Subject: Tender for self-driving floor scrubbers

Dear design office,

We buy cleaning equipment for the public hospitals, schools and offices of our region. We are preparing a tender for a commercial floor cleaning robot: a self-driving scrubber that picks up litter, scrubs with water, takes the dirty water back and wipes the floor in one pass. It works at night without an attendant. We expect to call off 2,000 a year, one type for all sites.

It should clean a path at least 450 mm wide, cover 1,000 m² an hour, run 4.5 hours on a charge and travel between areas at 1 m/s or more. It carries 22 litres of clean water, 15 litres of dirty water and 1 litre of litter.

It must pass 700 mm doorways and park in a niche 750 mm long, 650 mm wide and 620 mm high. Empty, it may weigh 80 kg. Floors are hard and level, with joints and door strips standing up to 3 mm. Some corridors end at open stairs, and patients and staff may step in front of it. It must not go over an edge, must stop when it touches someone, and needs a stop button on top. Protection is IP43 to IEC 60529.

Our cleaners carry no tools. They must be able to remove every cleaning tool and the litter container by hand, and reach into the dirty-water side to scrub it. Our technicians must be able to change the battery with ordinary hand tools.

We know you as a builder of sheet-metal and plastic machines. Your assembly is done by hand, and your deburring tumbler takes nothing longer than half a metre. Please design within that.

Kind regards,
Regional Purchasing Office

The designer's answer:

**What the tender turns into loads**

I allow 70 kg dry. With 22 kg of clean water it works at 92 kg. If someone refills it without emptying the dirty side, it weighs 70 + 22 + 15 = 107 kg, and the frame must carry that. The battery must give 4.5 h at an average of 205 W, or 923 Wh. The tools' full drag raises that to at least 1,570 Wh.

**Fitting the tools into 750 mm**

Two disc brushes for a 450 mm path need at least 225 mm of length, and they don't lift litter. Two 66 mm rollers at 88 mm centres need 154 mm. The front one sweeps and the rear one scrubs. From the nose back come dust box, rollers, squeegee, drive wheels, mop and castors.

A front castor would be steadier under braking. A 75 mm wheel with 24 mm of trail sweeps a 123 mm circle, so the 650 mm body would become 773 mm and miss the niche. The castors therefore stand only at the back, and a small anti-tip wheel hangs 4 mm off the floor ahead of each drive wheel's axle.

The tanks stand side by side. Stacked, the lower mouth would lie under the upper tank. Side by side, one lid uncovers both.

**Tools that float, lifts that only lift**

A screw actuator that pushed a tool down could put its full 500 N on the floor. Here each actuator's pin has 18 mm of free travel in a slot, so it can only lift. Weight and springs press the lowered tools: about 130 N on the rollers and 40 N on the blades. The mop lies by its own weight.

The deck's 1.8 N/mm spring is 110 mm long free and 67 mm at work, which gives 77 N. Raised 30 mm it gives 131 N. With about 53 N of deck weight the actuator lifts some 185 N of its 500 N.

The squeegee hangs on an arm whose pivot is 94 mm behind it and 50 mm up. Drag pulls the blades down: at a friction of 0.6, 40 N becomes 40 / (1 − 0.6 × 50/94) = 59 N. I accept that for a simple arm.

**Driving, stopping and stairs**

Roller drag (130 × 0.5), blade drag (59 × 0.6) and rolling resistance (903 × 0.02) come to about 120 N. The light mop adds a few newtons, so each 160 mm wheel needs about 5 N m. The hub motors are rated at 7 N m and peak at 15. A 120 mm gear motor beside the wheel would reach in to 66 mm from the centre line, through the lift hanger at 100 mm. At 143 rpm the robot could do 1.2 m/s.

Ordinary stops are ramped at 1.3 m/s². To keep the castors down, the centre of mass must lie at least 0.13 of its height behind the axle. That is still to be worked out, full and empty; if it fails, weight must move back. A harder stop nods the robot onto the anti-tip wheels.

The drop lasers meet the floor about 600 mm ahead of the axle. A stop from 1.2 m/s would take 1.2² / 2.6 = 0.55 m and leave under 0.05 s to react, so the controller caps travel at 1 m/s: 1 / 2.6 = 0.38 m leaves 0.2 s. From the cleaning speed of 0.8 m/s it takes 0.25 m.

Near obstacles the robot creeps at 0.2 m/s. To stop within the bumper edge's 12 mm of overtravel it needs 1.7 m/s², or 153 N at 92 kg. Peak torque gives 375 N. Each 10 ms of delay takes 2 mm of the 12. This is harder than the ordinary 1.3 m/s² ramp, so the robot may nod onto its anti-tip wheels.

**Roller drives**

If the whole 130 N rests on the scrubbing roller, it needs 130 × 0.5 × 0.033 = 2.1 N m. Its gear motor gives 2.3 N m at 570 rpm. With guessed friction and belt losses that is too close: the drag must be measured, or a stronger motor fitted. The sweeping roller has 0.45 N m at 1,200 rpm. That covers 0.45 / (0.5 × 0.033) = 27 N, so its tufts may take only about a fifth of the load. Both rollers sit equally low, and half the load needs 1.1 N m, above the motor's 1 N m peak. It needs softer tufts or a stronger motor, then a test. The motors lie across the top of the deck, within its width. Each drives a 45-tooth belt on two 20-tooth pulleys, 62.5 mm apart in one end plate, so there is no tensioner. The other end of each roller runs on a removable cap.

**Water out and back**

A pump feeds twelve 0.6 mm jets between the rollers at up to 0.15 l/min. A bypass fan pulls up to 15 kPa on the recovery tank, and dirty water rises to it through a 32 mm hose. That suction puts about 0.42 × 0.22 × 15,000 = 1.4 kN on a long tank wall, so both long walls have upright beads 18 mm deep. The 130 mm mouth admits a hand.

**Frame and covers at 2,000 a year**

- **Frame:** laser-cut and bent S355, 6 mm in the base plate and mostly 3 or 4 mm above and below it. Bends have an inside radius equal to the thickness. The battery tray is 6 mm S235.
- **Nose mast, deck end plates and mop holder:** bent aluminium 5052. The mop holder is over half a metre long, so its grips are deburred by hand.
- **Covers:** injection-moulded ABS, 3 mm, with draft on flanks, slots and bosses.
- **Tanks:** rotationally moulded HDPE, 5 mm, with generous corners.
- **Deck housing, squeegee bar and rail:** extruded aluminium, sawn and drilled.
- **Bearing carriers, roller shafts and spring posts:** turned.
- **Blades and pads:** die-cut rubber.

Motors, actuators, fans, pump, castors, sensors, computer and battery are bought complete. The bumper's switching edge changes height round the nose, so it must be made to order.

**Power and wiring**

For 1,570 Wh, lead-acid at 35 Wh/kg would weigh 45 kg and bring the robot to 105 kg. A 25.6 V, 40 Ah lithium iron phosphate pack holds 1,024 Wh in 10 kg. It sits low at the rear and helps hold the castors down.

I estimate 36 A with every load at its rating and 64 A for seconds, behind a 50 A main fuse. That needs a test. Leads to the deck and wheels pass grommets in the base plate with slack for their travel. The suction hose stretches with the squeegee.

**Building it and looking after it**

1. Bolt hanger, brackets and lifts to the base plate, then hang the squeegee arm and mop tower.
2. Mount fan, pump and power units, then cradle and tanks.
3. Fit the tail plate, top bridge, rear cover and top tray.
4. Slide in the nose, built on a bench with its electronics.
5. Hang the deck and fit the wheel arms, then close the covers.
6. Raise the battery on its castor tray, then insert the cleaning tools.

Four M6 screws release the battery tray. The castors go with it, so the robot must first be propped up by about 200 mm, for the battery to pass under the covers.

**Against the brief**

- **Path, 450 mm:** met, 506 mm of bristle and a 514 mm squeegee.
- **1,000 m²/h:** not shown. 0.506 × 0.8 × 3,600 = 1,457 m²/h leaves 31% for turns, overlap and the creep within 0.6 m of obstacles, walls included. It must be timed on a real floor plan.
- **4.5 h:** missed. An average of 205 W uses 90% of the battery, but it allows only 22 W for the wheels and 55 W for the rollers. At full drag the wheels take 120 × 0.8 = 96 W, and the scrubbing roller's 2.1 N m at 570 rpm takes 125 W. At 205 − 22 − 55 + 96 + 125 = 349 W it lasts 2.9 h at best: the battery must hold 349 × 4.5 = 1,570 Wh, plus the motors' losses and what a roller test adds. Its bay is full, so the bay must grow or the cells be denser.
- **1 m/s:** to be tested together with the stop at stairs, which caps travel at just 1 m/s.
- **Clean water, 22 l:** not assured. About 22 l brimful leaves nothing for moulding tolerance, so the tank must be some 5 mm taller. The low-level switch leaves about 2.6 l, so a fill lasts 4 h at 80 ml/min.
- **Dirty water, 15 l:** missed in use. The tank holds about 15 l brimful, but the level switch calls for emptying near 11.5 l. It must hold 3.5 l more below the switch: over the tank's 0.06 m² that takes about 60 mm of the 70 mm that the niche leaves above the robot. At 80 ml/min even 15 l fills in about 3.1 h, so 4.5 h without an attendant needs 55 ml/min; whether that cleans is to be tested.
- **Litter, 1 l:** met to the brim, about 1.1 l. The box is open toward the roller, so what it keeps in use is to be tested.
- **Doorway and niche:** met as drawn, 650 × 580 × 550 mm. Touch edges all round and the taller dirty tank make it about 668 × 616 × 610 mm, so parking with 17 mm a side and 10 mm above is to be tested. Turning on the spot takes a circle of about 0.8 m, and the lid then opens to about 1.02 m high, so filling is done outside the niche.
- **80 kg:** to be weighed. I allow 70 kg, but a battery of 1,570 Wh adds about 5 kg to this and to the loaded weights, and the taller tank and touch edges add more.
- **3 mm strips:** to be tested. At the normal ride height 1 mm is left under the anti-tip wheels, but with the tools down and little water the wheel springs extend and tip them 1 to 2 mm lower, where they can touch the strip, so they must be set about 2 mm higher. Higher sills strike those first.
- **Stairs:** to be tested forward, where the 0.2 s at full travel speed is thin; missed in reverse. Only the two nose lasers are angled down, so the robot must not reverse toward an edge. The controller limits reverse to 0.2 m/s, but the tail needs two such lasers. Room for them has to be found: each is 23 mm deep on its tilt, and the battery comes up within about 25 mm of the rear cover.
- **Stop on touch:** to be tested at the nose; missed below its edge, which ends 100 mm up, so that a shoe meets the dust box first; missed at the flanks and tail. Box, flanks and tail have no switching edge. They need one too; 18 mm deep, it makes the robot 668 × 616 mm, which still fits.
- **Stop button on top:** met, with a 40 mm head in the top cover.
- **IP43:** missed as drawn. The base plate has open slots for the lifts, and the control board stands bare behind a cover that is open at its foot and top, and whose sides end 5 mm short of the mast above and below their screwed ears. A 1 mm wire must not enter, and 4 mm vents would let it in, so the cover's vents are 48 slots of 0.8 mm. Boots on the slots would still leave the plate open round the wheels, so each electrical unit on or under it must be IP43 by itself. The cover must be closed along these gaps and round its cables, and then tested to IEC 60529 and for heat, as its slots open only about 27 cm².
- **Tools and litter out by hand:** met. Rollers, squeegee and dust box each have one thumb screw, and the mop pad slides off. New squeegee rubbers need a hex key.
- **Scrubbing the dirty side by hand:** met. The float valve pulls off first, and its pipe leaves about 90 mm of the mouth free.
- **Battery with hand tools:** met for the screws, but raising the 70 kg robot takes two people or a jack, and blocks. A locking stand must replace the blocks, which can slip, and carry the unscrewed tray.
- **Half-metre tumbler:** missed. The base plate, mop holder, blade strips and long aluminium sections exceed it and must be deburred by hand. Does the buyer accept that?

The wheel brakes have no hand release, so a dead robot must be charged where it stands or lifted. Lifting up to 107 kg can injure, so the hub motors need one.

I haven't put these changes into the model below; they all hold up its release.

design.py (build123d, millimetres) builds the pieces and their assembly, and ends with product, the parts list, where each made piece names the folder of its shop programs. Its other words: bodies: what moves as one, the first standing still; joins: how the copies of a body hold; joints: a tree, each at 0 in the pose drawn; stops: copies that meet at the end of a range; loops: pins that close a linkage; couples: gears, screws, belts and cables; rolls: how it runs on the floor; springs: their two ends; cables: drawn only; order: each copy with the way it comes from, and how far; show: about six seconds of the product at work; along: threaded on before the wire is fixed; carries: the load of its use; yearly: how many are made in a year; spec: the ratings, loads, sizes and flows of such a product; drives: what moves each axis. Part 1 of 5:

FILE: design.py
"""Autonomous floor scrubber. z is up, the nose points to -y, y = 0 is the wheel axle and +x is the robot's left."""
import math
from bisect import bisect
from functools import cache
from itertools import accumulate

from build123d import *


# ---------------------------------------------------------------- sizes of the skin
WALL = 3  # moulded covers
COVE = WALL / 2  # radius of the inside corners between their walls
GAP = 0.5  # half a seam
SKIRT_Z, CREASE_Z, RIM_Z = 44, 429, 508
SEAM_Y = 66  # fascia to rear cover, the widest place
TOP_HALF, LEAN = 233, 0.065  # half width at the rim, and its growth a millimetre down
SIDE_DRAFT = 0.014  # the flanks close in from the seam, for the moulds
BODY = [(20, -345, 291, 7.5), (CREASE_Z, -256, 286, 5.5), (516, -296, 285, 4)]  # height, nose, tail, fullness of the front
NOSE_ROUND, TAIL_ROUND, TAIL_FULL = 2.15, 2.6, 4.6
PROUD = 8  # the silver panels stand so far off the dark body
LAP = 0.7  # air under their edges
BUMPER_Y = -134  # bumper to side panels
# Edge of the silver panels and the crest of their bevel, as (y, z), from the bumper over the top to the tail
PANEL_EDGE = [(-150, 199), (-134, 211), (-115, 248), (-93, 306), (-66, 371), (-39, 413), (-4, 438), (63, 456), (120, 466), (168, 469), (205, 458), (226, 422), (238, 345), (252, 200), (261, 100), (267, 25)]
PANEL_CREST = [(-146, 177), (-122, 191), (-96, 232), (-72, 290), (-46, 353), (-22, 394), (6, 417), (66, 435), (121, 445), (162, 449), (193, 440), (212, 411), (226, 342), (242, 200), (251, 100), (257, 25)]
DARK_EDGE = [(-360, 152), (-280, 163), (-220, 171), (-160, 182), (-126, 202), (-103, 244), (-82, 302), (-56, 365), (-30, 404), (2, 428), (SEAM_Y, 448)]  # the fascia's edge, lapped by the silver
REAR_EDGE = [(SEAM_Y, 456), (110, 453), (150, 450), (196, 441), (218, 412), (231, 344), (246, 200), (256, 90), (262, 20)]  # it falls by 3 degrees or more, for the mould
ARCH = [(BUMPER_Y + GAP, 100), (-96, 100), (-58, SKIRT_Z)]  # over the deck, down to the skirt
MOP_NOTCH = (92, 186, 62)  # from, to, top
# Flare ahead of the wheel: y, height of its crease, half width and height of its shoulder
FLARE = [(-140, 137, 286, 114), (-100, 137, 283, 112), (-70, 134, 278, 104), (-45, 108, 273.5, 80), (-20, 62, 271, 44), (0, 40, 265, 30)]
DOOR_SEAM = [(136, 413), (53, 397), (21, 346), (42, 274), (101, 189), (162, 126), (196, 109), (214, 150), (213, 287), (190, 386)]
DOOR_LEDGE, DOOR_MAGNETS, MAGNET = 15, [(168, 391), (32, 340), (128, 175)], (8, 1.5)
DOOR_ROCKER = 160  # no ledge below this: a thumb on the tip rocks the door off its magnets
POCKET_Y, POCKET_Z = -31, (145, 199, 222)  # line laser in each flank: foot, deepest line, head
POCKET_W, POCKET_X = (38, 24), 243
# Bumper, in stations from the seam to the nose: place on the body (x, y), edge and crest heights, place on the lip (x, y)
BUMPER = [((250, BUMPER_Y - GAP), 211, 183, (286, BUMPER_Y - GAP)), ((248, -162), 194, 172, (287.5, -166)), ((242, -195), 187, 165, (288, -205)), ((229, -228), 182, 160, (285, -245)),
          ((205, -259), 178, 155, (266, -291)), ((165, -285), 175, 151, (214, -322)), ((115, -302), 172, 149, (145, -342)), ((60, -311), 171, 147, (72, -353)), ((0, -314), 170, 147, (0, -356))]
APRON_Z, LIP_Z, LIP_FOOT, LIP_LEAN = 137, 114, 100, 2
EDGE_DEEP, EDGE_END, EDGE_FOOT, EDGE_T = 16, -240, 108, 2  # ahead of EDGE_END the lip is a hollow switching edge, on a wall set back so deep
BUMP_R, BUMP_Z, BUMP_X = 27, 108, 290  # room for the belt covers when the deck is up
SLOT_Z, SLOT_END, SLOT_DRAFT = (226, 260), -124, 0.01
LINER_Y, LINER_FLAT = -228, 60
LIGHT_Z, LIGHT_FRONT, LIGHT_REAR = 495, -192, 218
CAMERA_Z, CAMERA_Y, WINDOW = 468, -254, (70, 16)
RECESS, BROW = (134, 56, -281, 460), 25  # mouth of the camera's recess: width, height, y, z; the brow's lean
SONAR_Z, SONAR_X, SONAR_REAR_X, SONAR_HOLE = 360, 181, 140, 28
CHARGE_X, CHARGE_Z, CHARGE_SIZE, CHARGE_SEAT = 71, 186, (32, 9, 16), -297
DROP_X, DROP_SEAT, DROP_TILT, DROP_MOUTH = 123, (-278, 192), 30, (-310, 170, 196)  # drop lasers in the nose: y and z of the seat; y, foot and head of the pocket's mouth
DRIVE_Y = -194  # the roller motors' axis
LID_Y = 118  # lid to top cover
DOME = [(517, 0.975), (526, 0.86), (535, 0.70), (543, 0.50), (548, 0.30), (550.5, 0.08)]  # height, share of the rim's size
CROWN_Y = -25
NOTCH = (64, 7)  # finger notch in the lid's rim


def flank(z):
    return TOP_HALF + (RIM_Z - z) * LEAN


def half_plan(half, end, across, along, z, steps=22):
    """A full oval from the left end of the seam round the nose or tail to its right end."""
    turns = [k * math.pi / 1200 for k in range(1201)]
    reach = [abs(math.sin(t)) ** (2 / along) if 0 < k < 1200 else 0 for k, t in enumerate(turns)]
    fine = [Vector((half - SIDE_DRAFT * abs(end - SEAM_Y) * r) * math.copysign(abs(math.cos(t)) ** (2 / across), math.cos(t)), SEAM_Y + (end - SEAM_Y) * r, z) for t, r in zip(turns, reach)]
    run = [0, *accumulate((b - a).length for a, b in zip(fine, fine[1:]))]
    spots = [(bisect(run, s := run[-1] * k / steps) - 1, s) for k in range(1, steps)]
    points = [fine[0], *(fine[i] + (fine[i + 1] - fine[i]) * ((s - run[i]) / (run[i + 1] - run[i])) for i, s in spots), fine[-1]]
    ways = [Vector(-SIDE_DRAFT, way * math.copysign(1, end - SEAM_Y), 0).normalized() * (run[-1] / steps) for way in (1, -1)]
    return Edge.make_spline(points, ways, parameters=list(range(steps + 1)), scale=False)


def plan(z, half, nose, tail, full):
    return Wire([half_plan(half, nose, NOSE_ROUND, full, z), half_plan(half, tail, TAIL_ROUND, TAIL_FULL, z, 18)])


@cache
def hull(inset=0.0):
    """The dark body, or what lies so far inside it."""
    return Solid.make_loft([plan(z, flank(z) - inset, nose + inset * 1.04, tail - inset, full) for z, nose, tail, full in BODY], ruled=True)


@cache
def silver_hull(inset=0.0):
    """The surface of the silver panels: the lower body without its brow."""
    (z0, *low), (z1, *high) = BODY[:2]
    rows = [(z0, *low), (480, *(a + (b - a) * (480 - z0) / (z1 - z0) for a, b in zip(low, high)))]
    return Solid.make_loft([plan(z, flank(z) + PROUD - inset, nose - PROUD + inset, tail + PROUD - inset, full) for z, nose, tail, full in rows], ruled=True)


def spot(solid, start, way):
    """Where a line from outside first meets a solid, and the normal there."""
    hits = solid.find_intersection_points(Axis(start, way))
    point, normal = min(hits, key=lambda h: (h[0] - Vector(start)).length)
    return point, normal if normal.dot(Vector(way)) < 0 else -normal


def on_side(solid, y, z):
    return spot(solid, (400, y, z), (-1, 0, 0))


def on_end(solid, x, z, end=-1):
    return spot(solid, (x, 500 * end, z), (0, -end, 0))


def box(x, y, z, mode=Mode.ADD):
    """A block between the given pairs of coordinates."""
    with Locations((sum(x) / 2, sum(y) / 2, sum(z) / 2)):
        return Box(abs(x[1] - x[0]), abs(y[1] - y[0]), abs(z[1] - z[0]), mode=mode)


def block(x, y, z):
    return Solid.make_box(x[1] - x[0], y[1] - y[0], z[1] - z[0], Plane((x[0], y[0], z[0])))


def rod(d, start, way, length, d_end=None):
    """A cylinder or cone from start."""
    at = Plane(origin=start, z_dir=way)
    return Solid.make_cylinder(d / 2, length, at) if d_end is None else Solid.make_cone(d / 2, d_end / 2, length, at)


def rounded(at, w, h, r):
    """A rounded rectangle on a plane, for lofts."""
    edge = Wire.make_rect(w, h)
    return at * edge.fillet_2d(r, edge.vertices())


def eased(shape, picks, r=COVE):
    """The shape with those edges rounded that picks takes by their middle and length."""
    solid = shape.solid()
    return solid.fillet(r, [e for e in solid.edges() if picks(e @ 0.5, e.length)])


def facing(x, y, z):
    """A plane across y: its x is x and its y is z."""
    return Plane((x, y, z), (1, 0, 0), (0, -1, 0))


def sideways(x, y=0, z=0):
    """A plane across x: its x is y and its y is z."""
    return Plane((x, y, z), (0, 1, 0), (1, 0, 0))


def prism(curve=(), corners=(), x=(-320, 320), radii=None):
    """A solid right across the robot from a side outline: a smooth curve closed by corners, which may be rounded."""
    smooth, sharp = [Vector(x[0], *p) for p in curve], [Vector(x[0], *p) for p in corners]
    if smooth:
        chain = [smooth[-1], *sharp, smooth[0]]
        face = Face(Wire([Edge.make_spline(smooth), *(Edge.make_line(a, b) for a, b in zip(chain, chain[1:]))]))
    else:
        face = Face(Wire.make_polygon(sharp))
    for k, r in (radii or {}).items():
        face = face.fillet_2d(r, [min(face.vertices(), key=lambda v: (Vector(v) - sharp[k]).length)])
    return Solid.extrude(face, (x[1] - x[0], 0, 0))


def outline(corners, radii=0, mode=Mode.ADD):
    """A polygon in the current sketch; radii is one radius for all corners, or {corner: radius}."""
    face = Face(Wire.make_polygon(corners))
    for k, r in (radii if isinstance(radii, dict) else dict.fromkeys(range(len(corners)), radii)).items():
        if r:
            face = face.fillet_2d(r, [min(face.vertices(), key=lambda v: (Vector(v) - Vector(corners[k])).length)])
    add(face if face.normal_at().Z > 0 else -face, mode=mode)


def both_sides(corners):
    """A symmetric outline from its half at +x."""
    return [*corners, *((-x, y) for x, y in corners[::-1] if x)]


def holes(d, places, mode=Mode.ADD):
    with Locations(*places):
        Circle(d / 2, mode=mode)


def boss(top, way, length, d=8.0):
    """A screw boss that grows with draft from its free end into the wall."""
    return rod(d, top, way, length, d + length * 0.035)


def pilot(top, way, length, d=3.3):
    return rod(d, top, way, length, d - length * 0.018)


# ---------------------------------------------------------------- fascia and rear cover
MAST_Y, MAST_T = -222, 3  # front face of the sensor mast
FASCIA_BOSSES = [(s * x, z) for x, z in ((130, 405), (180, 290)) for s in (1, -1)]
BAND_BOSSES = [(s * 202, 198) for s in (1, -1)]
TAIL_Y, TAIL_T = 268, 4  # rear face of the tail plate
REAR_SCREWS = [(s * 75, z) for z in (175, 450) for s in (1, -1)]
TAIL_LASER_Z, LASER_EARS, LASER_DEEP, LASER_WINDOW = 72, 36, 14, (16, 12)
TAIL_LASER_Y = 278
PILLAR, CHARGE_SCREW = (7, 10), 10  # each plate's terminal pillar, and its two screws from the middle


def camera_recess(inset):
    w, h, y, z = RECESS
    mouth = Plane((0, y, z), (1, 0, 0), (0, -math.cos(math.radians(BROW)), -math.sin(math.radians(BROW))))
    return Solid.make_loft([rounded(mouth, w + 3.4 * inset, h + 3 * inset, 20 + inset), rounded(facing(0, CAMERA_Y + inset, CAMERA_Z), WINDOW[0] + 6 + inset, WINDOW[1] + 5 + inset, 9 + inset / 2)], ruled=True)


def charge_seats(inset):
    w, h, _ = CHARGE_SIZE
    return [Solid.make_loft([rounded(facing(s * CHARGE_X, y, CHARGE_Z), w + more + 2 * inset, h + more + 2 * inset, 0.4 + inset) for y, more in ((CHARGE_SEAT - 20, 1.4), (CHARGE_SEAT + inset, 0.6))]) for s in (1, -1)]


def drop_frame(side):
    """On the face of a drop laser. It looks along -z, and meets the floor 600 ahead of the wheels."""
    tilt = math.radians(DROP_TILT)
    return Plane((side * DROP_X, *DROP_SEAT), (-1, 0, 0), (0, math.cos(tilt), math.sin(tilt)))


def drop_pockets(inset):
    y, foot, head = DROP_MOUTH
    floor = [(x * (8 + inset), up, inset - WALL - 0.5) for x, up in ((1, -11 - inset), (-1, -11 - inset), (-1, 5 + 1.1 * inset), (1, 5 + 1.1 * inset))]
    mouth = [(x * (half + inset), y, z) for x, half, z in ((-1, 22, foot - inset), (1, 22, foot - inset), (1, 10, head + inset), (-1, 10, head + inset))]
    return [Solid.make_loft([drop_frame(s) * Wire.make_polygon(floor), Pos(s * DROP_X, 0) * Wire.make_polygon(mouth)], ruled=True) for s in (1, -1)]


@cache
def front_skin(inset):
    return hull(inset).cut(camera_recess(inset), *charge_seats(inset), *drop_pockets(inset))


def slot_line(edge, y):
    """Height of the lidar slot's floor (0) or ceiling (1) at y: it opens toward the nose, for the moulds."""
    return SLOT_Z[edge] + (1 if edge else -1) * SLOT_DRAFT * (LINER_Y - y)


def slot_cutter():
    return prism(corners=[(-345, slot_line(0, -345)), (SLOT_END - 16, slot_line(0, SLOT_END - 16)), (SLOT_END + 3, 265), (-345, 265)], radii={1: 12})


def under_ceiling(gap=0.0):
    return prism(corners=[(-380, slot_line(1, -380) - gap), (-60, slot_line(1, -60) - gap), (-60, 100), (-380, 100)])


def fascia_zone(top=RIM_Z):
    return prism([*DARK_EDGE[:-1], (SEAM_Y - GAP, DARK_EDGE[-1][1])], [(SEAM_Y - GAP, top), (-360, top)])


def light_cutter(end):
    """The notch of a light bar; end is -1 at the nose and 1 at the tail."""
    y = LIGHT_FRONT if end < 0 else LIGHT_REAR
    return prism(corners=[(end * 340, LIGHT_Z - 1.2), (y + end * 7, LIGHT_Z + 0.3), (y - end * 8, RIM_Z + 14), (end * 340, RIM_Z + 14)], radii={1: 6})


@cache
def sonar_places():
    """Planes on the skin, z outward: three in the fascia, three in the rear cover."""
    hits = [on_end(hull(), x, SONAR_Z, end) for end, side in ((-1, SONAR_X), (1, SONAR_REAR_X)) for x in (-side, 0, side)]
    return [Plane(origin=p, z_dir=n) for p, n in hits]


def sonar_holes(places):
    return [rod(SONAR_HOLE, p.origin + p.z_dir * 5, -p.z_dir, 14) for p in places]


def charge_screws():
    return [(s * CHARGE_X + k * CHARGE_SCREW, CHARGE_Z) for s in (1, -1) for k in (1, -1)]


def fascia_windows():
    """Openings that the mould's cavity forms."""
    window = Solid.make_loft([rounded(facing(0, CAMERA_Y + y, CAMERA_Z), WINDOW[0] + more, WINDOW[1] + more, 7.5) for y, more in ((-1, 0.7), (4, 0.4))])
    return [under_ceiling(), light_cutter(-1), window]


def band_windows():
    y, z = DROP_SEAT
    return [slot_cutter(), *(Solid.make_loft([rounded(facing(s * DROP_X, y + at, z - 4), 13 + more, 10 + more, 2) for at, more in ((4, 0), (-10, 1.5))]) for s in (1, -1))]


@cache
def front_shell():
    return (front_skin(0) - front_skin(WALL)) & fascia_zone()


def mast_bosses(places):
    for x, z in places:
        depth = MAST_Y - on_end(hull(WALL), x, z)[0].Y
        add(boss((x, MAST_Y, z), (0, -1, 0), depth + 12) & hull(WALL / 2))
        add(pilot((x, MAST_Y, z), (0, -1, 0), depth - 1), mode=Mode.SUBTRACT)


def behind_recess(p, _):
    """Where the camera's recess meets the inside of the brow."""
    return abs(p.X) < RECESS[0] / 2 and CREASE_Z + WALL < p.Z < LIGHT_Z and hull(WALL).shell().distance_to(p) < 0.01


@cache
def fascia_moulding():
    with BuildPart() as fascia:
        add(eased(front_shell(), behind_recess))
        add(fascia_windows(), mode=Mode.SUBTRACT)
        mast_bosses(FASCIA_BOSSES)
    return fascia.part


@cache
def band_moulding():
    with BuildPart() as band:
        add(front_shell())
        add(under_ceiling(GAP), mode=Mode.INTERSECT)
        add(band_windows(), mode=Mode.SUBTRACT)
        mast_bosses(BAND_BOSSES)
        y, z = DROP_SEAT
        for x in (s * DROP_X + k * LASER_EARS / 2 for s in (1, -1) for k in (1, -1)):
            add(boss((x, y, z), (0, -1, 0), 22, 5.4) & hull(WALL / 2))
            add(pilot((x, y, z), (0, -1, 0), y - on_end(hull(WALL - 0.5), x, z)[0].Y, 2.3), mode=Mode.SUBTRACT)
    return band.part


def make_lower_band():
    with BuildPart() as band:
        add(band_moulding())
        add([rod(CLEAR[3], (x, CHARGE_SEAT - 1, z), (0, 1, 0), 5) for x, z in charge_screws()], mode=Mode.SUBTRACT)
        add([rod(PILLAR[0] + 0.5, (s * CHARGE_X, CHARGE_SEAT - 1, CHARGE_Z), (0, 1, 0), 5) for s in (1, -1)], mode=Mode.SUBTRACT)
    return band.part


def make_fascia():
    with BuildPart() as fascia:
        add(fascia_moulding())
        add(sonar_holes(sonar_places()[:3]), mode=Mode.SUBTRACT)
    return fascia.part


@cache
def rear_skin(inset):
    cups = [rod(11 + 2 * inset, (x, TAIL_Y + WALL - inset, z), (0, 1, 0), 30, 12.5 + 2 * inset) for x, z in REAR_SCREWS]
    return hull(inset).cut(*cups)


def rear_windows():
    window = Solid.make_loft([rounded(facing(0, y, TAIL_LASER_Z), LASER_WINDOW[0] + more, LASER_WINDOW[1] + 8 + more, 3) for y, more in ((284, 0), (295, 1))])
    return [light_cutter(1), window, *(rod(4.5, (x, TAIL_Y - 1, z), (0, 1, 0), 5) for x, z in REAR_SCREWS)]


def rear_zone(top=RIM_Z):
    return prism([(SEAM_Y + GAP, REAR_EDGE[0][1]), *REAR_EDGE[1:]], [(360, REAR_EDGE[-1][1]), (360, top), (SEAM_Y + GAP, top)])


@cache
def rear_cover_moulding():
    with BuildPart() as cover:
        add(rear_skin(0))
        add(rear_skin(WALL), mode=Mode.SUBTRACT)
        add(rear_zone(), mode=Mode.INTERSECT)
        box((-320, 320), (0, 330), (0, SKIRT_Z), Mode.SUBTRACT)
        add(rear_windows(), mode=Mode.SUBTRACT)
        for x in (LASER_EARS / 2, -LASER_EARS / 2):
            add(boss((x, TAIL_LASER_Y, TAIL_LASER_Z), (0, 1, 0), 10.5, 6))
            add(pilot((x, TAIL_LASER_Y, TAIL_LASER_Z), (0, 1, 0), 9, 2.3), mode=Mode.SUBTRACT)
    return cover.part


def make_rear_cover():
    with BuildPart() as cover:
        add(rear_cover_moulding())
        add(sonar_holes(sonar_places()[3:]), mode=Mode.SUBTRACT)
    return cover.part


def light_room(end):
    """The bar's top falls toward its ends, for the mould."""
    return light_cutter(end) & prism(corners=[(0, 480), (0, RIM_Z - 3.6), (end * 330, RIM_Z), (end * 330, 480)])


def light_bar(end):
    with BuildPart() as bar:
        add(hull(-1))
        add(hull(WALL), mode=Mode.SUBTRACT)
        add(light_room(end), mode=Mode.INTERSECT)
    return bar.part


def make_front_light_bar():
    return light_bar(-1)


def make_rear_light_bar():
    return light_bar(1)


# ---------------------------------------------------------------- slot liner
LIDAR_Y, LIDAR_BASE = -262, 58
LINER_SCREWS = [(s * 50, 249) for s in (1, -1)]


def liner_channel(grow):
    """The room in the lidar slot, grown by so much all round."""
    back = LINER_Y + grow
    wing = [Vector(LINER_FLAT - 0.1 * grow, back), Vector(165 - 0.5 * grow, -186 + 0.8 * grow), Vector(262 - 0.7 * grow, -96 + 0.6 * grow)]
    other = [Vector(-p.X, p.Y) for p in wing]
    corners = [wing[2], Vector(wing[2].X, -340), Vector(other[2].X, -340), other[2]]
    edge = Wire([Edge.make_line(other[0], wing[0]), Edge.make_three_point_arc(*wing), *(Edge.make_line(a, b) for a, b in zip(corners, corners[1:])), Edge.make_three_point_arc(*other[::-1])])
    taper = prism(corners=[(y, slot_line(edge, y) + (grow if edge else -grow)) for y, edge in ((-345, 0), (-80, 0), (-80, 1), (-345, 1))])
    return Solid.extrude(Face(edge), (0, 0, 300)) & taper


def liner_windows():
    notch = Solid.extrude(Face(Wire.make_polygon([(x, y, SLOT_Z[0] - 8) for x, y in ((-LIDAR_BASE / 2 - 5, -330), (LIDAR_BASE / 2 + 5, -330), (LIDAR_BASE / 2 + 0.6, LINER_Y - 3), (-LIDAR_BASE / 2 - 0.6, LINER_Y - 3))])), (0, 0, 14))
    return [notch, *(rod(3.4, (x, LINER_Y - 1, z), (0, 1, 0), 10) for x, z in LINER_SCREWS)]


def make_slot_liner():
    with BuildPart() as liner:
        add(liner_channel(WALL))
        add(eased(liner_channel(0), lambda p, length: length > LINER_FLAT and p.Y > LINER_Y - 1 and abs(p.X) < TOP_HALF), mode=Mode.SUBTRACT)
        add(hull(WALL + 0.5), mode=Mode.INTERSECT)
        for x, z in LINER_SCREWS:
            add(boss((x, MAST_Y, z), (0, -1, 0), 4, 7.5))
        add(liner_windows(), mode=Mode.SUBTRACT)
    return liner.part


# ---------------------------------------------------------------- side panels
BASE_Z, BASE_T = 146, 6  # underside of the base plate
PANEL_TABS = [(-109, 234), (103, 234)]  # y and x of the screws under the base plate
PANEL_SCREW, BRIDGE_X = (110, 405), 230  # behind the door
SIDE_LASER_X, SIDE_LASER_Z = 238, 216


def bevel_solid(rails):
    """A solid that has the given rails, inmost first, as its creases; it is closed below the skirt and capped across x."""
    rings = [[Vector(120, p.Y, p.Z) for p in rails[0]], *rails, [Vector(340, p.Y, p.Z) for p in rails[-1]]]
    wires = []
    for ring in rings:
        chain = [ring[-1], Vector(ring[-1].X, ring[-1].Y, 5), Vector(ring[0].X, -175, 5), Vector(ring[0].X, -175, ring[0].Z - 8), ring[0]]
        wires.append(Wire([Edge.make_spline(ring, parameters=list(range(len(ring)))), *(Edge.make_line(a, b) for a, b in zip(chain, chain[1:]))]))
    return Solid.make_loft(wires, ruled=True)


@cache
def bevel_lines():
    """Points and normals along the panel's edge on the dark body, and points along its crest."""
    def fine(points):
        curve = Edge.make_spline([Vector(0, *p) for p in points], parameters=list(range(len(points))))
        return [Vector(curve.geom_adaptor().Value(k / 2)) for k in range(2 * len(points) - 1)]
    return [on_side(hull(), p.Y, p.Z) for p in fine(PANEL_EDGE)], [on_side(silver_hull(), p.Y, p.Z)[0] for p in fine(PANEL_CREST)]


def flare(inset):
    sections = []
    for y, crease, x, shoulder in FLARE:
        root = on_side(silver_hull(), y, crease)[0].X
        corners = [(root + (root - x) * 0.3 - 2 - inset * 0.6, crease + (crease - shoulder) * 0.3 + 1 - inset), (x - inset, shoulder - inset * 0.4), (x - 1 - inset, 10 - inset), (235 - inset, 10 - inset)]
        sections.append(Wire.make_polygon([(a, y, b) for a, b in [*corners, (235 - inset, corners[0][1])]]))
    return Solid.make_loft(sections)


def laser_pocket(inset):
    foot, deep, head = POCKET_Z
    mouth = [(-POCKET_W[0] / 2 - 4 - inset, foot - 18 - 3 * inset), (POCKET_W[0] / 2 + 4 + inset, foot - 18 - 3 * inset), (POCKET_W[1] / 2 + inset, head + 15 + 2 * inset), (-POCKET_W[1] / 2 - inset, head + 15 + 2 * inset)]
    floor = [(-10 - inset, deep - 1 - inset / 2), (10 + inset, deep - 1 - inset / 2), (10 + inset, deep + 1 + inset / 2), (-10 - inset, deep + 1 + inset / 2)]
    return Solid.make_loft([Wire.make_polygon([(x, POCKET_Y + y, z) for y, z in ring]) for x, ring in ((POCKET_X - inset, floor), (POCKET_X + 27, mouth))], ruled=True)


@cache
def door_prism(grow):
    line = Edge.make_spline([Vector(150, *p) for p in DOOR_SEAM], periodic=True)
    ring = [line.position_at(k / 30) + line.tangent_at(k / 30).cross(Vector(1, 0, 0)) * grow for k in range(30)]
    return Solid.extrude(Face(Wire([Edge.make_spline(ring, periodic=True)])), (150, 0, 0))


@cache
def magnet_places():
    """Where the door's magnets meet those of its ledge."""
    return [on_side(silver_hull(WALL + 0.1), y, z)[0] for y, z in DOOR_MAGNETS]


def magnet_pockets():
    d, t = MAGNET
    return [rod(d + 0.1, p - Vector(t, 0, 0), (1, 0, 0), 2 * t) for p in magnet_places()]


@cache
def panel_skin(inset):
    edge, crest = bevel_lines()
    foot = [p + n * (LAP + (WALL - inset) * 0.8) for p, n in edge]
    top = [c - n * inset for c, (_, n) in zip(crest, edge)]
    beyond = [b + (b - a) * 0.6 for a, b in zip(foot, top)]
    rails = [[a + (a - b) * (0.25 + inset * 0.05) for a, b in zip(foot, top)], beyond] if inset else [[p - n * 5 for p, n in edge], foot, beyond]
    cup = rod(10 + 2 * inset, (BRIDGE_X + WALL - inset, *PANEL_SCREW), (1, 0, 0), 25, 11.5 + 2 * inset)
    return (silver_hull(inset) & bevel_solid(rails)).fuse(flare(inset)).cut(laser_pocket(inset), cup, door_prism(inset) - silver_hull(WALL + 0.2 + inset))


def panel_outline():
    start, end, top = MOP_NOTCH
    corners = [*ARCH, (start, SKIRT_Z), (start + 1, top), (end - 1, top), (end, SKIRT_Z), (320, SKIRT_Z), (320, 500), (ARCH[0][0], 500)]
    return prism(corners=corners, x=(140, 320), radii={1: 36, 2: 14, 4: 5, 5: 5})


def panel_windows():
    window = Solid.make_loft([rounded(sideways(x, POCKET_Y, POCKET_Z[1] + 11), LASER_WINDOW[0] + more, LASER_WINDOW[1] + more, 2) for x, more in ((POCKET_X - 4, 0), (POCKET_X + 20, 2.6))])
    doorway = (door_prism(-DOOR_LEDGE) - rod(20, (150, *PANEL_SCREW), (1, 0, 0), 150)).fuse(door_prism(-GAP) & block((140, 320), (0, 300), (0, DOOR_ROCKER)))
    return [window, rod(4.5, (BRIDGE_X - 1, *PANEL_SCREW), (1, 0, 0), 5), doorway]


@cache
def make_left_panel():
    with BuildPart() as panel:
        add(panel_skin(0))
        add(panel_skin(WALL), mode=Mode.SUBTRACT)
        add(panel_outline(), mode=Mode.INTERSECT)
        add([*panel_windows(), *magnet_pockets()], mode=Mode.SUBTRACT)
        for y, x in PANEL_TABS:  # forked tabs under the base plate
            tab = Solid.make_loft([Wire.make_polygon([(at, y + a * half, BASE_Z + b) for a, b in ((-1, 0), (1, 0), (1, -t), (-1, -t))]) for at, half, t in ((x - 8, 9, 2), (x + 45, 18, 3))], ruled=True)
            add((tab & silver_hull(WALL / 2)) - Solid.make_loft([Wire.make_polygon([(at, y + a * half, BASE_Z + b) for a, b in ((-1, 1), (1, 1), (1, -5), (-1, -5))]) for at, half in ((x - 10, 2.5), (x + 2.6, 2.2))]))
        for y in (POCKET_Y + LASER_EARS / 2, POCKET_Y - LASER_EARS / 2):
            add(boss((SIDE_LASER_X, y, SIDE_LASER_Z), (1, 0, 0), 30, 5.6) & panel_skin(WALL / 2))
            add(pilot((SIDE_LASER_X, y, SIDE_LASER_Z), (1, 0, 0), 15, 2.3), mode=Mode.SUBTRACT)
    return panel.part


def make_right_panel():
    with BuildPart() as panel:
        add(make_left_panel())
        mirror(about=Plane.YZ, mode=Mode.REPLACE)
    return panel.part


@cache
def make_left_door():
    with BuildPart() as door:
        add(silver_hull())
        add(door_prism(-2 * GAP), mode=Mode.INTERSECT)
        add([silver_hull(WALL), *magnet_pockets()], mode=Mode.SUBTRACT)
    return door.part


def make_right_door():
    with BuildPart() as door:
        add(make_left_door())
        mirror(about=Plane.YZ, mode=Mode.REPLACE)
    return door.part


# ---------------------------------------------------------------- bumper
BUMPER_BOSSES = [(s * x, y, s * turn) for x, y, turn in ((105, -321, 8), (219, -278, 42)) for s in (1, -1)]  # x, y, way of the bracket
BUMPER_SEAT = 112


@cache
def bumper_stations():
    """At each station: edge, crest and crease with the body's normals, the lip's shoulder and its outward way."""
    rows = []
    for k, ((x, y), edge, crest, lip) in enumerate(BUMPER):
        before, after = Vector(BUMPER[max(k - 1, 0)][3]), Vector(BUMPER[k + 1][3]) if k + 1 < len(BUMPER) else Vector(-BUMPER[k - 1][3][0], BUMPER[k - 1][3][1])
        out = Vector(before.Y - after.Y, after.X - before.X).normalized() if k else Vector(1, 0, 0)
        way = Vector(x, y - BUMPER_Y + GAP).normalized()
        hits = [spot(solid, Vector(x, y, z) + way * 100, -way) for solid, z in ((hull(), edge), (silver_hull(), crest), (silver_hull(), APRON_Z))]
        rows.append(([(p, n if k else Vector(1, 0, 0)) for p, n in hits], Vector(*lip, LIP_Z), out))
    return rows


def swept_round(sections):
    """A solid from the left seam round the nose to the right one, through the left half's sections."""
    sections = [*sections, *([Vector(-p.X, p.Y, p.Z) for p in s] for s in sections[-2::-1])]
    runs = [math.dist(a[3], b[3]) for a, b in zip(BUMPER, BUMPER[1:])]
    steps = [0, *accumulate(runs + runs[::-1])]
    rails = [Edge.make_spline(list(line), parameters=steps) for line in zip(*sections)]
    faces = [Face.make_surface_from_curves(a, b) for a, b in zip(rails, [*rails[1:], rails[0]])]
    return Solid(Shell([*faces, *(Face(Wire.make_polygon(s)) for s in (sections[0], sections[-1]))])).fix()


def bumper_line(station, inset, foot=LIP_FOOT):
    ((edge, n0), (crest, n1), (crease, n2)), lip, out = station
    down = Vector(0, 0, -1)
    return [edge + n0 * (LAP + (WALL - inset) * 0.8), crest - n1 * inset, crease - n2 * inset + down * inset * 0.4, lip - out * inset + down * inset * 0.6,
            lip + out * (LIP_LEAN * (LIP_Z - foot) / (LIP_Z - LIP_FOOT) - inset) + down * (LIP_Z - foot)]


@cache
def bumper_room(inset, lean=0):
    """What lies behind the bumper's wall at that depth, from below its lip up to its edge. Its back may lean, by so much at the foot."""
    sections = []
    for station in bumper_stations():
        line = bumper_line(station, inset, LIP_FOOT - 10)
        line[0] += (line[1] - line[0]).normalized() * 0.2
        inner, foot = (line[0] - station[0][0][1] * deep for deep in (30, 30 + lean))
        sections.append([*line, Vector(foot.X, foot.Y, LIP_FOOT - 10), inner])
    return swept_round(sections)


def bumps(inset):
    r = BUMP_R - inset
    foot = [(DRIVE_Y - r - 12, 96), (DRIVE_Y - r * 0.62, BUMP_Z + r), (DRIVE_Y + r * 0.62, BUMP_Z + r), (DRIVE_Y + r + 12, 96)]
    side = prism(corners=foot, radii={1: r * 0.9, 2: r * 0.9})
    lean = [(BUMP_X + 0.7 - inset, 95), (BUMP_X - 4.5 - inset, 140), (252 - inset, 140), (252 - inset, 95)]
    return [side & Solid.extrude(Face(Wire.make_polygon([(s * x, -260, z) for x, z in lean])), (0, 130, 0)) for s in (1, -1)]


def round_lip(*corners):
    """A solid along the lip, from a section given as (depth behind the lip's shoulder, z)."""
    return swept_round([[Vector(lip.X, lip.Y, z) - out * deep for deep, z in corners] for _, lip, out in bumper_stations()])


@cache
def edge_bed(inset):
    """The step that takes the switching edge, or the same step with its walls set so far back."""
    deep, end, low, high = EDGE_DEEP + inset, EDGE_END + inset, LIP_FOOT - 6, APRON_Z - 3
    return round_lip((deep + 0.5, high), (deep - 0.5, low), (-10, low), (-10, high)) & prism(corners=[(end + 0.6, 140), (end - 0.6, 90), (-380, 90), (-380, 140)])


@cache
def make_bumper():
    with BuildPart() as bumper:
        add(eased(swept_round([[*bumper_line(s, 0), *bumper_line(s, WALL)[::-1]] for s in bumper_stations()]), lambda p, _: abs(p.X) < 1 and abs(p.Z - APRON_Z) < 0.1))
        add(edge_bed(WALL) & bumper_room(WALL / 2) & block((-320, 320), (-380, 0), (EDGE_FOOT, APRON_Z)))
        fillet(bumper.edges().filter_by(lambda e: abs((e @ 0.5).X) < 1 and LIP_Z < (e @ 0.5).Z < APRON_Z - 2 * WALL), COVE)  # behind the bed
        add([b - bumper_room(WALL / 2) for b in bumps(0)])
        add([eased(b, lambda p, _: abs(p.X) > BUMP_X - 10 and p.Z > LIP_FOOT) for b in bumps(WALL)], mode=Mode.SUBTRACT)
        box((-320, 320), (-380, 0), (80, LIP_FOOT), Mode.SUBTRACT)
        for b in bumps(0):  # their roots in the apron
            fillet(bumper.edges().filter_by(lambda e: (e @ 0.5).Z > LIP_Z and all(skin.shell().distance_to(e @ 0.5) < 0.01 for skin in (b, bumper_room(0)))), COVE)
        for x, y, turn in BUMPER_BOSSES:
            roof = spot(bumper_room(WALL), (x, y, 300), (0, 0, -1))[0].Z
            rib = Solid.make_loft([Wire.make_polygon([(a * half, b, z) for a, b in ((-1, -45), (1, -45), (1, 0), (-1, 0))]) for z, half in ((1, 0.8), (30, 1.3))])
            add((Location((x, y, BUMPER_SEAT), turn) * rib) & bumper_room(WALL / 2))  # leads a knock on the lip into the boss's foot
            add(boss((x, y, BUMPER_SEAT), (0, 0, 1), 30) & bumper_room(WALL / 2))
            add(pilot((x, y, BUMPER_SEAT), (0, 0, 1), roof - BUMPER_SEAT - 1), mode=Mode.SUBTRACT)
        add(edge_bed(0), mode=Mode.SUBTRACT)
    return bumper.part


def make_bumper_strip():
    t, back = EDGE_T, EDGE_DEEP - EDGE_T
    with BuildPart() as strip:
        add(bumper_room(0) & edge_bed(0))
        add(round_lip((-6, LIP_FOOT), (3, LIP_FOOT), (7, EDGE_FOOT), (24, EDGE_FOOT), (24, 85), (-6, 85)), mode=Mode.SUBTRACT)
        add(round_lip((0.3, LIP_FOOT + t), (1.8, LIP_FOOT + t), (5.8, EDGE_FOOT + t), (back, EDGE_FOOT + t), (back, LIP_Z + 4), (t, LIP_Z - t)) & block((-320, 320), (-380, EDGE_END - 4), (90, 140)), mode=Mode.SUBTRACT)
    return strip.part


# ---------------------------------------------------------------- lid, top cover and top tray
RIM_PLAN = (TOP_HALF + 0.5, -293, 286, 4.1)
BRIDGE_Z, BRIDGE_T = 490, 4
TRAY_Z, TRAY_T = BRIDGE_Z + BRIDGE_T, 2.5
PAN = [(221, -274, 274), (222, -276, 275)]  # half width, nose and tail of the tray's wall, at its foot and above its flange
MOUTHS, NECK_GAP = {-1: (-122, 28, 100), 1: (128, 10, 140)}, 3  # x, y and diameter of the clean tank's neck, and of the recovery tank's, which lets a hand in
COLLAR_H, HINGE_SLOT, SPOUTS, SPOUT = 5, (17, 46), [(s * 165, -175) for s in (1, -1)], (9, 6, 12)  # the tray keeps spilt water from its holes, and drains it by two spouts
HINGE_Y, HINGE_Z, HINGE_X, HINGE_TOP = 136, 529, 70, 533
LID_RELIEF = (1.5, 1.2)  # width and depth of the bevel under the lid's rear edge, which lets it swing clear of the top cover
LID_BOSSES = [(x, y) for x in (-48, 48) for y in (20, 94)]
COVER_SCREWS, COVER_SEAT = [(s * x, y) for x, y in ((178, 145), (88, 252)) for s in (1, -1)], 514
BUTTON_X, BUTTON_Y, BUTTON_Z, BUTTON_HOLE = 122, 200, 517, 22.3  # stop button and main switch
SCREEN, SCREEN_AT = (124, 78, 5), Plane((0, 205, 530), (1, 0, 0), (0, 0.17, 1))
SCREEN_WAY = (-30, 190)  # its cable passes the tray here
TRAY_SCREWS = [(0, 170), (-195, 110), (195, 110)]
ROOF_SCREWS, BRIDGE_SCREWS = ([(s * 14, y) for s in (1, -1)] for y in (-195, 246))  # the bridge to the mast and to the tail plate


def rim_plan(z, share, inset):
    half, nose, tail, full = RIM_PLAN
    edge = plan(z, half - inset, nose + inset, tail - inset, full)
    return edge.transform_geometry(Matrix([[share, 0, 0, 0], [0, share, 0, CROWN_Y * (1 - share)], [0, 0, 1, 0], [0, 0, 0, 1]]))


@cache
def dome(inset=0.0):
    rings = [rim_plan(z - inset * (1 if k else 0.7), share, inset * (0.7 if k == 0 else 0.3)) for k, (z, share) in enumerate(DOME)]
    rim = Solid.make_loft([rim_plan(RIM_Z - 4 - inset, 1.008, inset), rings[0]], ruled=True)
    return rim.fuse(Solid.make_loft(rings))


def under_rim(p, _):
    """The crease inside the dome."""
    return abs(p.Z - DOME[0][0] + 0.7 * WALL) < 0.1


def finger_notch():
    w, h = NOTCH
    r = (w * w / 4 + h * h) / (2 * h)
    return rod(2 * r, (0, -330, RIM_Z + h - r), (0, 1, 0), 50)


def lid_bevel():
    """Under the lid's rear edge. It starts below the wall, and runs out behind the edge."""
    wide, deep = LID_RELIEF
    rests = [dome(WALL - up) & block((-260, 260), (LID_Y - 1 - wide + up * wide / deep, 320), (RIM_Z - 1, 560)) for up in (-0.6, deep + 0.2)]
    return Solid.make_loft([rest.faces().sort_by(Axis.Y)[0].outer_wire() for rest in rests], ruled=True)


def make_lid():
    with BuildPart() as lid:
        add(dome())
        add(eased(dome(WALL), under_rim), mode=Mode.SUBTRACT)
        box((-260, 260), (-320, LID_Y - 1), (RIM_Z, 560), Mode.INTERSECT)
        add(lid_bevel(), mode=Mode.SUBTRACT)
        add(finger_notch(), mode=Mode.SUBTRACT)
        for x, y in LID_BOSSES:
            add(boss((x, y, HINGE_TOP), (0, 0, 1), 20) & dome(WALL / 2))
            add(pilot((x, y, HINGE_TOP), (0, 0, 1), 10), mode=Mode.SUBTRACT)
    return lid.part


@cache
def cover_skin(inset):
    w, h, _ = SCREEN
    floor = SCREEN_AT.offset(-inset)
    well = Solid.make_loft([rounded(floor, w + 1 + 2 * inset, h + 1 + 2 * inset, 5 + inset), Pos(0, 0, 25) * rounded(floor, w + 3 + 2 * inset, h + 3 + 2 * inset, 6 + inset)])
    dishes = [rod(46 + 1.4 * inset, (s * BUTTON_X, BUTTON_Y, BUTTON_Z - inset), (0, 0, 1), 30, 80 + 1.4 * inset) for s in (1, -1)]
    cups = [rod(10 + 2 * inset, (x, y, COVER_SEAT + WALL - inset), (0, 0, 1), 30, 11.5 + 2 * inset) for x, y in COVER_SCREWS]
    return dome(inset).cut(well, *dishes, *cups)


def cover_windows():
    holes = [(BUTTON_HOLE, s * BUTTON_X, BUTTON_Y) for s in (1, -1)] + [(4.5, x, y) for x, y in COVER_SCREWS]
    return [*(rod(d, (x, y, RIM_Z + 3), (0, 0, 1), 8) for d, x, y in holes), rod(30, (0, SCREEN_AT.origin.Y, 520), (0, 0, 1), 16, 30.6)]


def make_top_cover():
    def round_wells(p, _):
        """The inside of the dome's crease, and where dishes, cups and the screen's well meet it."""
        return p.Y > LID_Y and dome(WALL).solid().shell().distance_to(p) < 0.01 and p.Z > RIM_Z

    with BuildPart() as cover:
        add(eased(cover_skin(0), lambda p, _: abs(p.Z - BUTTON_Z) < 0.01 and abs(p.Y - BUTTON_Y) < 1))
        add(eased(cover_skin(WALL), round_wells), mode=Mode.SUBTRACT)
        box((-260, 260), (LID_Y + 1, 320), (RIM_Z, 560), Mode.INTERSECT)
        add(cover_windows(), mode=Mode.SUBTRACT)
    return cover.part


def pan_plan(z, inset, row):
    half, nose, tail = PAN[row]
    return plan(z, half - inset, nose + inset, tail - inset, RIM_PLAN[3])


def pan(inset):
    """The top tray's outer body, or what lies so far inside its wall."""
    return Solid.make_loft([pan_plan(TRAY_Z + inset, inset, 0), pan_plan(RIM_Z + 4, inset, 1)], ruled=True)


def pan_hollow():
    """Its floor runs into its wall by a cove."""
    cove = [pan_plan(TRAY_Z + TRAY_T + COVE * (1 - math.cos(a)), TRAY_T + COVE * (1 - math.sin(a)), 0) for a in (0, math.pi / 4, math.pi / 2)]
    return Solid.make_loft(cove).fuse(Solid.make_loft([cove[-1], pan_plan(RIM_Z + 4, TRAY_T, 1)], ruled=True))


def tray_ways():
    """The tray's openings that have a collar: x, y, width, length and corner radius."""
    rounds = [*((*p, 12) for p in BRIDGE_SCREWS), *((s * BUTTON_X, BUTTON_Y, 40) for s in (1, -1)), (*SCREEN_WAY, 22)]
    return [*((x, y, d, d, d / 2) for x, y, d in rounds), *((s * HINGE_X, HINGE_Y - 4, *HINGE_SLOT, 2) for s in (1, -1))]


def collar(x, y, w, length, r, low, high):
    """An opening's outline, grown by low at the tray's underside and by high at the collar's top."""
    ends = [(Plane((x, y, z)), grow) for z, grow in ((TRAY_Z, low), (TRAY_Z + TRAY_T + COLLAR_H, high))]
    return Solid.make_loft([Wire.make_circle(r + grow, at) if w == length else rounded(at, w + 2 * grow, length + 2 * grow, r + grow) for at, grow in ends])


def make_top_tray():
    outside, bore, long = SPOUT
    with BuildPart() as tray:
        add(pan(0))
        add(Solid.extrude(Face(plan(RIM_Z - 0.5, TOP_HALF - 4.2, -287.5, 281, 4.1)), (0, 0, -TRAY_T)))
        fillet(tray.edges().filter_by(lambda e: abs((e @ 0.5).Z - RIM_Z + 0.5 + TRAY_T) < 0.01 and e.bounding_box().max.X < PAN[1][0] + 1), COVE)  # under the flange
        box((-260, 260), (-320, 320), (RIM_Z - 0.5, 530), Mode.SUBTRACT)
        add(pan_hollow(), mode=Mode.SUBTRACT)
        add([collar(*way, 1.8, 1.6) for way in tray_ways()])
        add([collar(*way, 0, 0.15) for way in tray_ways()], mode=Mode.SUBTRACT)
        add([rod(outside + 0.4, (x, y, TRAY_Z), (0, 0, -1), long, outside) for x, y in SPOUTS])
        add([rod(bore - 0.3, (x, y, TRAY_Z + TRAY_T), (0, 0, -1), long + TRAY_T, bore + 0.2) for x, y in SPOUTS], mode=Mode.SUBTRACT)
        with BuildSketch(Plane.XY.offset(TRAY_Z)):
            holes(4.5, TRAY_SCREWS + ROOF_SCREWS)
            for x, y, d in MOUTHS.values():
                holes(d + 2 * NECK_GAP, [(x, y)])
        extrude(amount=TRAY_T, mode=Mode.SUBTRACT)
        for x, y in COVER_SCREWS:
            add(boss((x, y, COVER_SEAT), (0, 0, -1), COVER_SEAT - TRAY_Z - 1))
            add(pilot((x, y, COVER_SEAT), (0, 0, -1), COVER_SEAT - TRAY_Z - TRAY_T), mode=Mode.SUBTRACT)
    return tray.part


def led_strip(end):
    with BuildPart() as strip:
        add(pan(-2))
        add(pan(0), mode=Mode.SUBTRACT)
        box((-260, 260), sorted((end * 320, (LIGHT_FRONT if end < 0 else LIGHT_REAR) + end * 5)), (LIGHT_Z, LIGHT_Z + 8), Mode.INTERSECT)
    return strip.part


def make_front_led_strip():
    return led_strip(-1)


def make_rear_led_strip():
    return led_strip(1)


# ---------------------------------------------------------------- sizes of the frame and the lifts
CUT = Mode.SUBTRACT
CLEAR = {3: 3.4, 4: 4.5, 5: 5.5, 6: 6.6, 8: 9}  # clearance holes
BASE_TOP = BASE_Z + BASE_T
CLINCH = {3: (4.2, 6.3, 1.5), 4: (5.4, 7.9, 2), 5: (6.4, 8.7, 2)}  # self-clinching nuts: hole, diameter, height
BASE_EDGE = [(80, -228), (80, -294), (118, -294), (118, -228), (168, -228), (168, -262), (184, -268), (222, -226), (245, -150), (246, -62), (192, -62), (192, 62), (246, 62), (246, 125), (234, 195), (204, 243), (150, 270), (0, 279)]
WHEEL_X, WHEEL_R, WHEEL_W = 220, 80, 50

BUSH_D, BUSH_GAP, PIN_HOLE = 10, 1.2, 6.1  # arms and links turn on shoulder screws in flanged bushes; the gap takes the flange
ARM_X, ARM_T, ARM_Z = (122, 186), 4, 56  # wheel arm
ARM_PIVOT, SPRING_Y, ARM_TRAVEL, STOP_L = (95, 97), -28, 12, 25  # at the spring the arm rises 12 to the post, and drops 9 to the stop screw's head
ARM_MID = sum(ARM_X) / 2
AXLE_D, AXLE_FLATS = 14, 11
SPRING_D, SPRING_WIRE, SPRING_FREE = 30, 4, 98  # 16 N/mm: with empty tanks and lifted tools the robot rides as drawn
BRACKET_Y = (72, 118)
BRACKET_SCREWS = [(ARM_MID + x, y) for x in (-15, 15) for y in (82, 108)]
HANGER_X, HANGER_T, HANGER_Y = 100, 3, (-76, 45)
HANGER_SCREWS = [(s * 75, y) for y in (-58, 30) for s in (1, -1)]
GUARD_AT, GUARD_D, GUARD_W, GUARD_PIN = (-45, 29), 50, 15, 10  # an anti-tip wheel under the nose of each wheel arm, 4 off the floor
GUARD_SCREWS = [(-38, 73), (-21, 83)]  # of its plate, in the arm's inner cheek
LINK_RUN, LINK_RISE, LINK_PITCH, LINK_T, LINK_W = 90, 15, 26, 4, 20
TOWER_W, TOWER_PIVOT, TOWER_SCREWS = 36, 15, [(s * 70, y) for y in (-9, 9) for s in (1, -1)]
LUG_PIN, LUG_FACE, LUG_W, LUG_SCREWS, SPINE_FACE = 33, 8, 34, [(24, 0), (36, 0)], -3
FLOAT = 18  # each actuator only lifts: a bush on its lower pin is free to run so far down a slot in the lug
DECK_TOP, DECK_TOWER_Y = 72, -150
TOOL_TOP, MOP_TOWER_Y = 36, 115  # top of the squeegee and of the mop's buffers
SQUEEGEE_Y, SQUEEGEE_PIVOT, SQUEEGEE_LUG_Y, SQUEEGEE_KNOB_X = -94, (0, 50), -68, 251
RAIL_TOP, RAIL_SCREWS = 47, [(s * x, SQUEEGEE_Y) for x in (30, 75) for s in (1, -1)]  # the squeegee slides sideways out of this rail
ACTUATOR_OUT = 133  # pin to pin when the tools just touch the floor
# Each actuator runs from limit switch to limit switch. At the lower one its pin is free in the slot, and the tool follows the floor:
# the deck 10 down and 8 up, the blades 10 and 16, the mop 5 and 13. 18 at the squeegee's lug lifts the blades by 26.
STROKES = {"deck": (-10, 30), "squeegee": (-7, 18), "mop": (-5, 25)}
LIFTS = {"deck": (DECK_TOWER_Y, DECK_TOP), "squeegee": (SQUEEGEE_LUG_Y, RAIL_TOP), "mop": (MOP_TOWER_Y, TOOL_TOP)}  # y and top of what each actuator lifts
# Springs of 1.8 N/mm add to the tools' weight: 130 N on the rollers and 40 N on the blades. The mop lies by its own weight.
PRESS_X, PRESS_D, PRESS_WIRE, PRESS_COILS, PRESS_FREE, SEAT_T, SEAT_H = -53, 26, 2.2, 10, 110, 2, 9
PRESSES = {"deck": (DECK_TOWER_Y, DECK_TOP + HANGER_T, BASE_Z), "squeegee": (-58, RAIL_TOP + HANGER_T, BASE_Z - HANGER_T)}  # y, and the faces that the two seats lie on
SPINE_SCREWS = [(-22, y) for y in (-108, -20, 70)]
CASTOR_X, CASTOR_Y, CASTOR_H = 95, 212, 100
CASTOR_HOLES = [(s * CASTOR_X + a * 25.75, CASTOR_Y + b * 30.75) for s in (1, -1) for a in (1, -1) for b in (1, -1)]
BATTERY, BATTERY_Y, PAD_T = (292, 120, 130), 202, 8
BAY_X, BAY_Y, BAY_T = 159, (140, 260), 6  # battery tray: it takes the castors' knocks
BATTERY_Z = CASTOR_H + BAY_T + 0.9 * PAD_T  # against the strap, the pad is squeezed by a tenth
BAY_SCREWS = [(s * 181, y) for y in (178, 242) for s in (1, -1)]
STRAP_X, STRAP_SCREW_X, STRAP_T = 150, 164, 3
CRADLE_X, CRADLE_T, TANK_Z, CRADLE_WAY = 180, 4, 254, (110, 190)
TANK_X, TANK_Y, TANK_PLAY, LIP_H = (239, 216), (-167, 259), 1, 18  # TANK_X: their outer sides at the floor and at the top
CRADLE_LEGS = [(-150, -75), (75, 170)]
CRADLE_SCREWS = [(s * 194, y) for y in (-135, -90, 135, 158) for s in (1, -1)]
TAIL_SCREWS = [(x, 272) for x in (-60, 0, 60)]
MAST_SCREWS = [(x, -205) for x in (-135, -55, 55, 135)]
LIDAR_Z, LIDAR_SCREWS, SHELF_SCREWS = 202, [(a * 20, LIDAR_Y + b * 20) for a in (1, -1) for b in (1, -1)], [(s * 22, 213) for s in (1, -1)]
CAMERA_SCREWS = [(s * 22.5, CAMERA_Z) for s in (1, -1)]
BOARD, BOARD_Z, STANDOFF = (180, 84, 1.6), 410, 8
BOARD_HOLES = [(x, s * y) for x, y in ((-85, 37), (0, 24), (85, 37)) for s in (1, -1)]
MODULES, MODULE, MODULE_HOLES = [(-57, 318), (57, 318)], (104, 76, 30), (92, 64)  # computer and brush driver, on the mast
HOOD_X, HOOD_Y, HOOD_SCREWS = 115, -171, [(s * 127, z) for z in (322, 366) for s in (1, -1)]  # electronics cover
BRACKET_REACH, BRACKET_WEB, BRACKET_W, BRACKET_T = 43, 21, 30, 4  # bumper brackets
HINGE_T, HINGE_WEB, GOOSENECK, HINGE_LUG = 4, (10, 104), (24, 37), (112, 152)  # GOOSENECK: inner and outer radius
HINGE_SHAFT, HINGE_FLATS, HINGE_EARS, LID_STOP = 8, 6, 22, (HINGE_Y - 18, HINGE_Z + 5.5)
INLET_Y, HOSE_WAY, SPILL_WAYS = -73, (-90, -69), [(s * 222, -130) for s in (1, -1)]  # the suction hose leans back to the tank's inlet, and swings in a slot of the base plate
SUCTION_X, FAN_AT, FAN_LUG_R, DRAIN_AT, EXHAUST = 142, (104, 45), 72, (203, 110), (78, -146)
FAN_LUGS = [(FAN_AT[0] + FAN_LUG_R * math.cos(math.radians(a)), FAN_AT[1] + FAN_LUG_R * math.sin(math.radians(a))) for a in (90, 210, 330)]
# Units on the base plate: middle, and the places of their screws from there
UNITS = {"wheel driver": ((-88, 5), [(a * 32, b * 46) for a in (1, -1) for b in (1, -1)]), "pump": ((-85, 100), [(-20, -26), (20, 26)]),
         "valve": ((-157, 44), [(-17, 0), (17, 0)]), "contactor": ((-56, -112), [(0, -28), (0, 28)]), "fuse": ((-146, -104), [(0, -43), (0, 43)]),
         "charge diode": ((-105, -183), [(-18, 0), (18, 0)]), "speaker": ((-190, -176), [(a * 18, b * 18) for a in (1, -1) for b in (1, -1)])}
LEVELS, LEVEL = [(-85, 284), (85, 430)], (30, 16, 4)  # level switches on the electronics cover: x and z of the clean tank's and of the recovery tank's
WAYS = {"wheel": (176, -10), "deck": (140, -168), "water": (-66, -181)}  # cable and tube holes in the base plate
BASE_WAYS, BASE_WAY_D, HOSE_WAY_D = [(s * x, y) for x, y in WAYS.values() for s in (1, -1)], 18, 42
MAST_WAYS, MAST_WAY_D = [(s * x, z) for x, z in ((85, 465), (90, 186)) for s in (1, -1)], 22


def unit_screws(name):
    (x, y), places = UNITS[name]
    return [(x + a, y + b) for a, b in places]


def grid(middle, size):
    return [(middle[0] + a * size[0] / 2, middle[1] + b * size[1] / 2) for a in (1, -1) for b in (1, -1)]


def bracket_screw(x, y, turn):
    """Where the bumper bracket under the boss at x, y is screwed to the base plate."""
    return x - BRACKET_REACH * math.sin(math.radians(turn)), y + BRACKET_REACH * math.cos(math.radians(turn))


def lift_pins(name):
    """The lower and upper pin of that lift's actuator."""
    y, z = LIFTS[name]
    return Vector(0, y, z + HANGER_T + LUG_PIN), Vector(0, y, z + HANGER_T + LUG_PIN + ACTUATOR_OUT)


def link_pivots(name):
    """Lower and upper link of the deck or the mop: (y, z) on the frame and on the tower."""
    y, z = LIFTS[name]
    run = LINK_RUN if name == "deck" else -LINK_RUN
    return [((y + run, z + TOWER_PIVOT + LINK_RISE + up), (y, z + TOWER_PIVOT + up)) for up in (0, LINK_PITCH)]


def elbow(start, end, one, other, t, r=None):
    """A right-angle bend in sheet. Its axis runs from start to end; one and other point from there to the two flats."""
    r, start, one, other = r or t, Vector(start), Vector(one), Vector(other)
    arcs = [Edge.make_three_point_arc(start + one * k, start + (one + other).normalized() * k, start + other * k) for k in (r, r + t)]
    ring = Face(Wire([arcs[0], Edge.make_line(arcs[0] @ 1, arcs[1] @ 1), arcs[1], Edge.make_line(arcs[1] @ 0, arcs[0] @ 0)]))
    add(Solid.extrude(ring, Vector(end) - start))


def span(x, y, r=0, mode=Mode.ADD):
    """A rectangle in the current sketch between the given pairs of coordinates."""
    outline([(x[0], y[0]), (x[1], y[0]), (x[1], y[1]), (x[0], y[1])], r, mode)


def level(z):
    return Plane.XY.offset(z)


# ---------------------------------------------------------------- frame
def make_base_plate():
    with BuildPart() as plate:
        with BuildSketch(level(BASE_Z)):
            outline(both_sides(BASE_EDGE), 8)
            with Locations((0, BATTERY_Y)):
                RectangleRounded(BATTERY[0] + 1.6, BATTERY[1] + 1.6, 3, mode=CUT)
            for s in (1, -1):
                span(sorted((s * 86, s * 116)), (-172, -80), 5, CUT)  # the deck's upper links rise into these
                holes(CLEAR[6], [(s * ARM_MID, SPRING_Y)], CUT)
                holes(6, [(s * x, y) for x, y in BRACKET_SCREWS], CUT)
            span((EXHAUST[0] - 16, 100), (EXHAUST[1] - 16, EXHAUST[1] + 16), {0: 15, 3: 15}, CUT)
            span((-17, 50), (DECK_TOWER_Y - 19, DECK_TOWER_Y + 19), 15, CUT)
            span((-17, 50), (SQUEEGEE_LUG_Y - 20, SQUEEGEE_LUG_Y + 28), 15, CUT)
            span((-17, 50), (MOP_TOWER_Y - 19, MOP_TOWER_Y + 18), 15, CUT)
            holes(BASE_WAY_D, BASE_WAYS, CUT)
            with Locations((SUCTION_X, sum(HOSE_WAY) / 2)):
                SlotCenterToCenter(HOSE_WAY[1] - HOSE_WAY[0], HOSE_WAY_D, rotation=90, mode=CUT)
            holes(13, SPILL_WAYS, CUT)
            holes(34, [UNITS["speaker"][0]], CUT)
            holes(6, HANGER_SCREWS + BAY_SCREWS, CUT)
            holes(CLEAR[5], MAST_SCREWS, CUT)
            holes(5, SPINE_SCREWS + CRADLE_SCREWS + [(s * STRAP_SCREW_X, BATTERY_Y) for s in (1, -1)] + [bracket_screw(*b) for b in BUMPER_BOSSES], CUT)
            holes(4, [p for name in UNITS for p in unit_screws(name)] + FAN_LUGS + [(s * x, y) for y, x in PANEL_TABS for s in (1, -1)], CUT)
            holes(5, [(PRESS_X, y) for y, _, _ in PRESSES.values()], CUT)
        extrude(amount=BASE_T)
    return plate.part
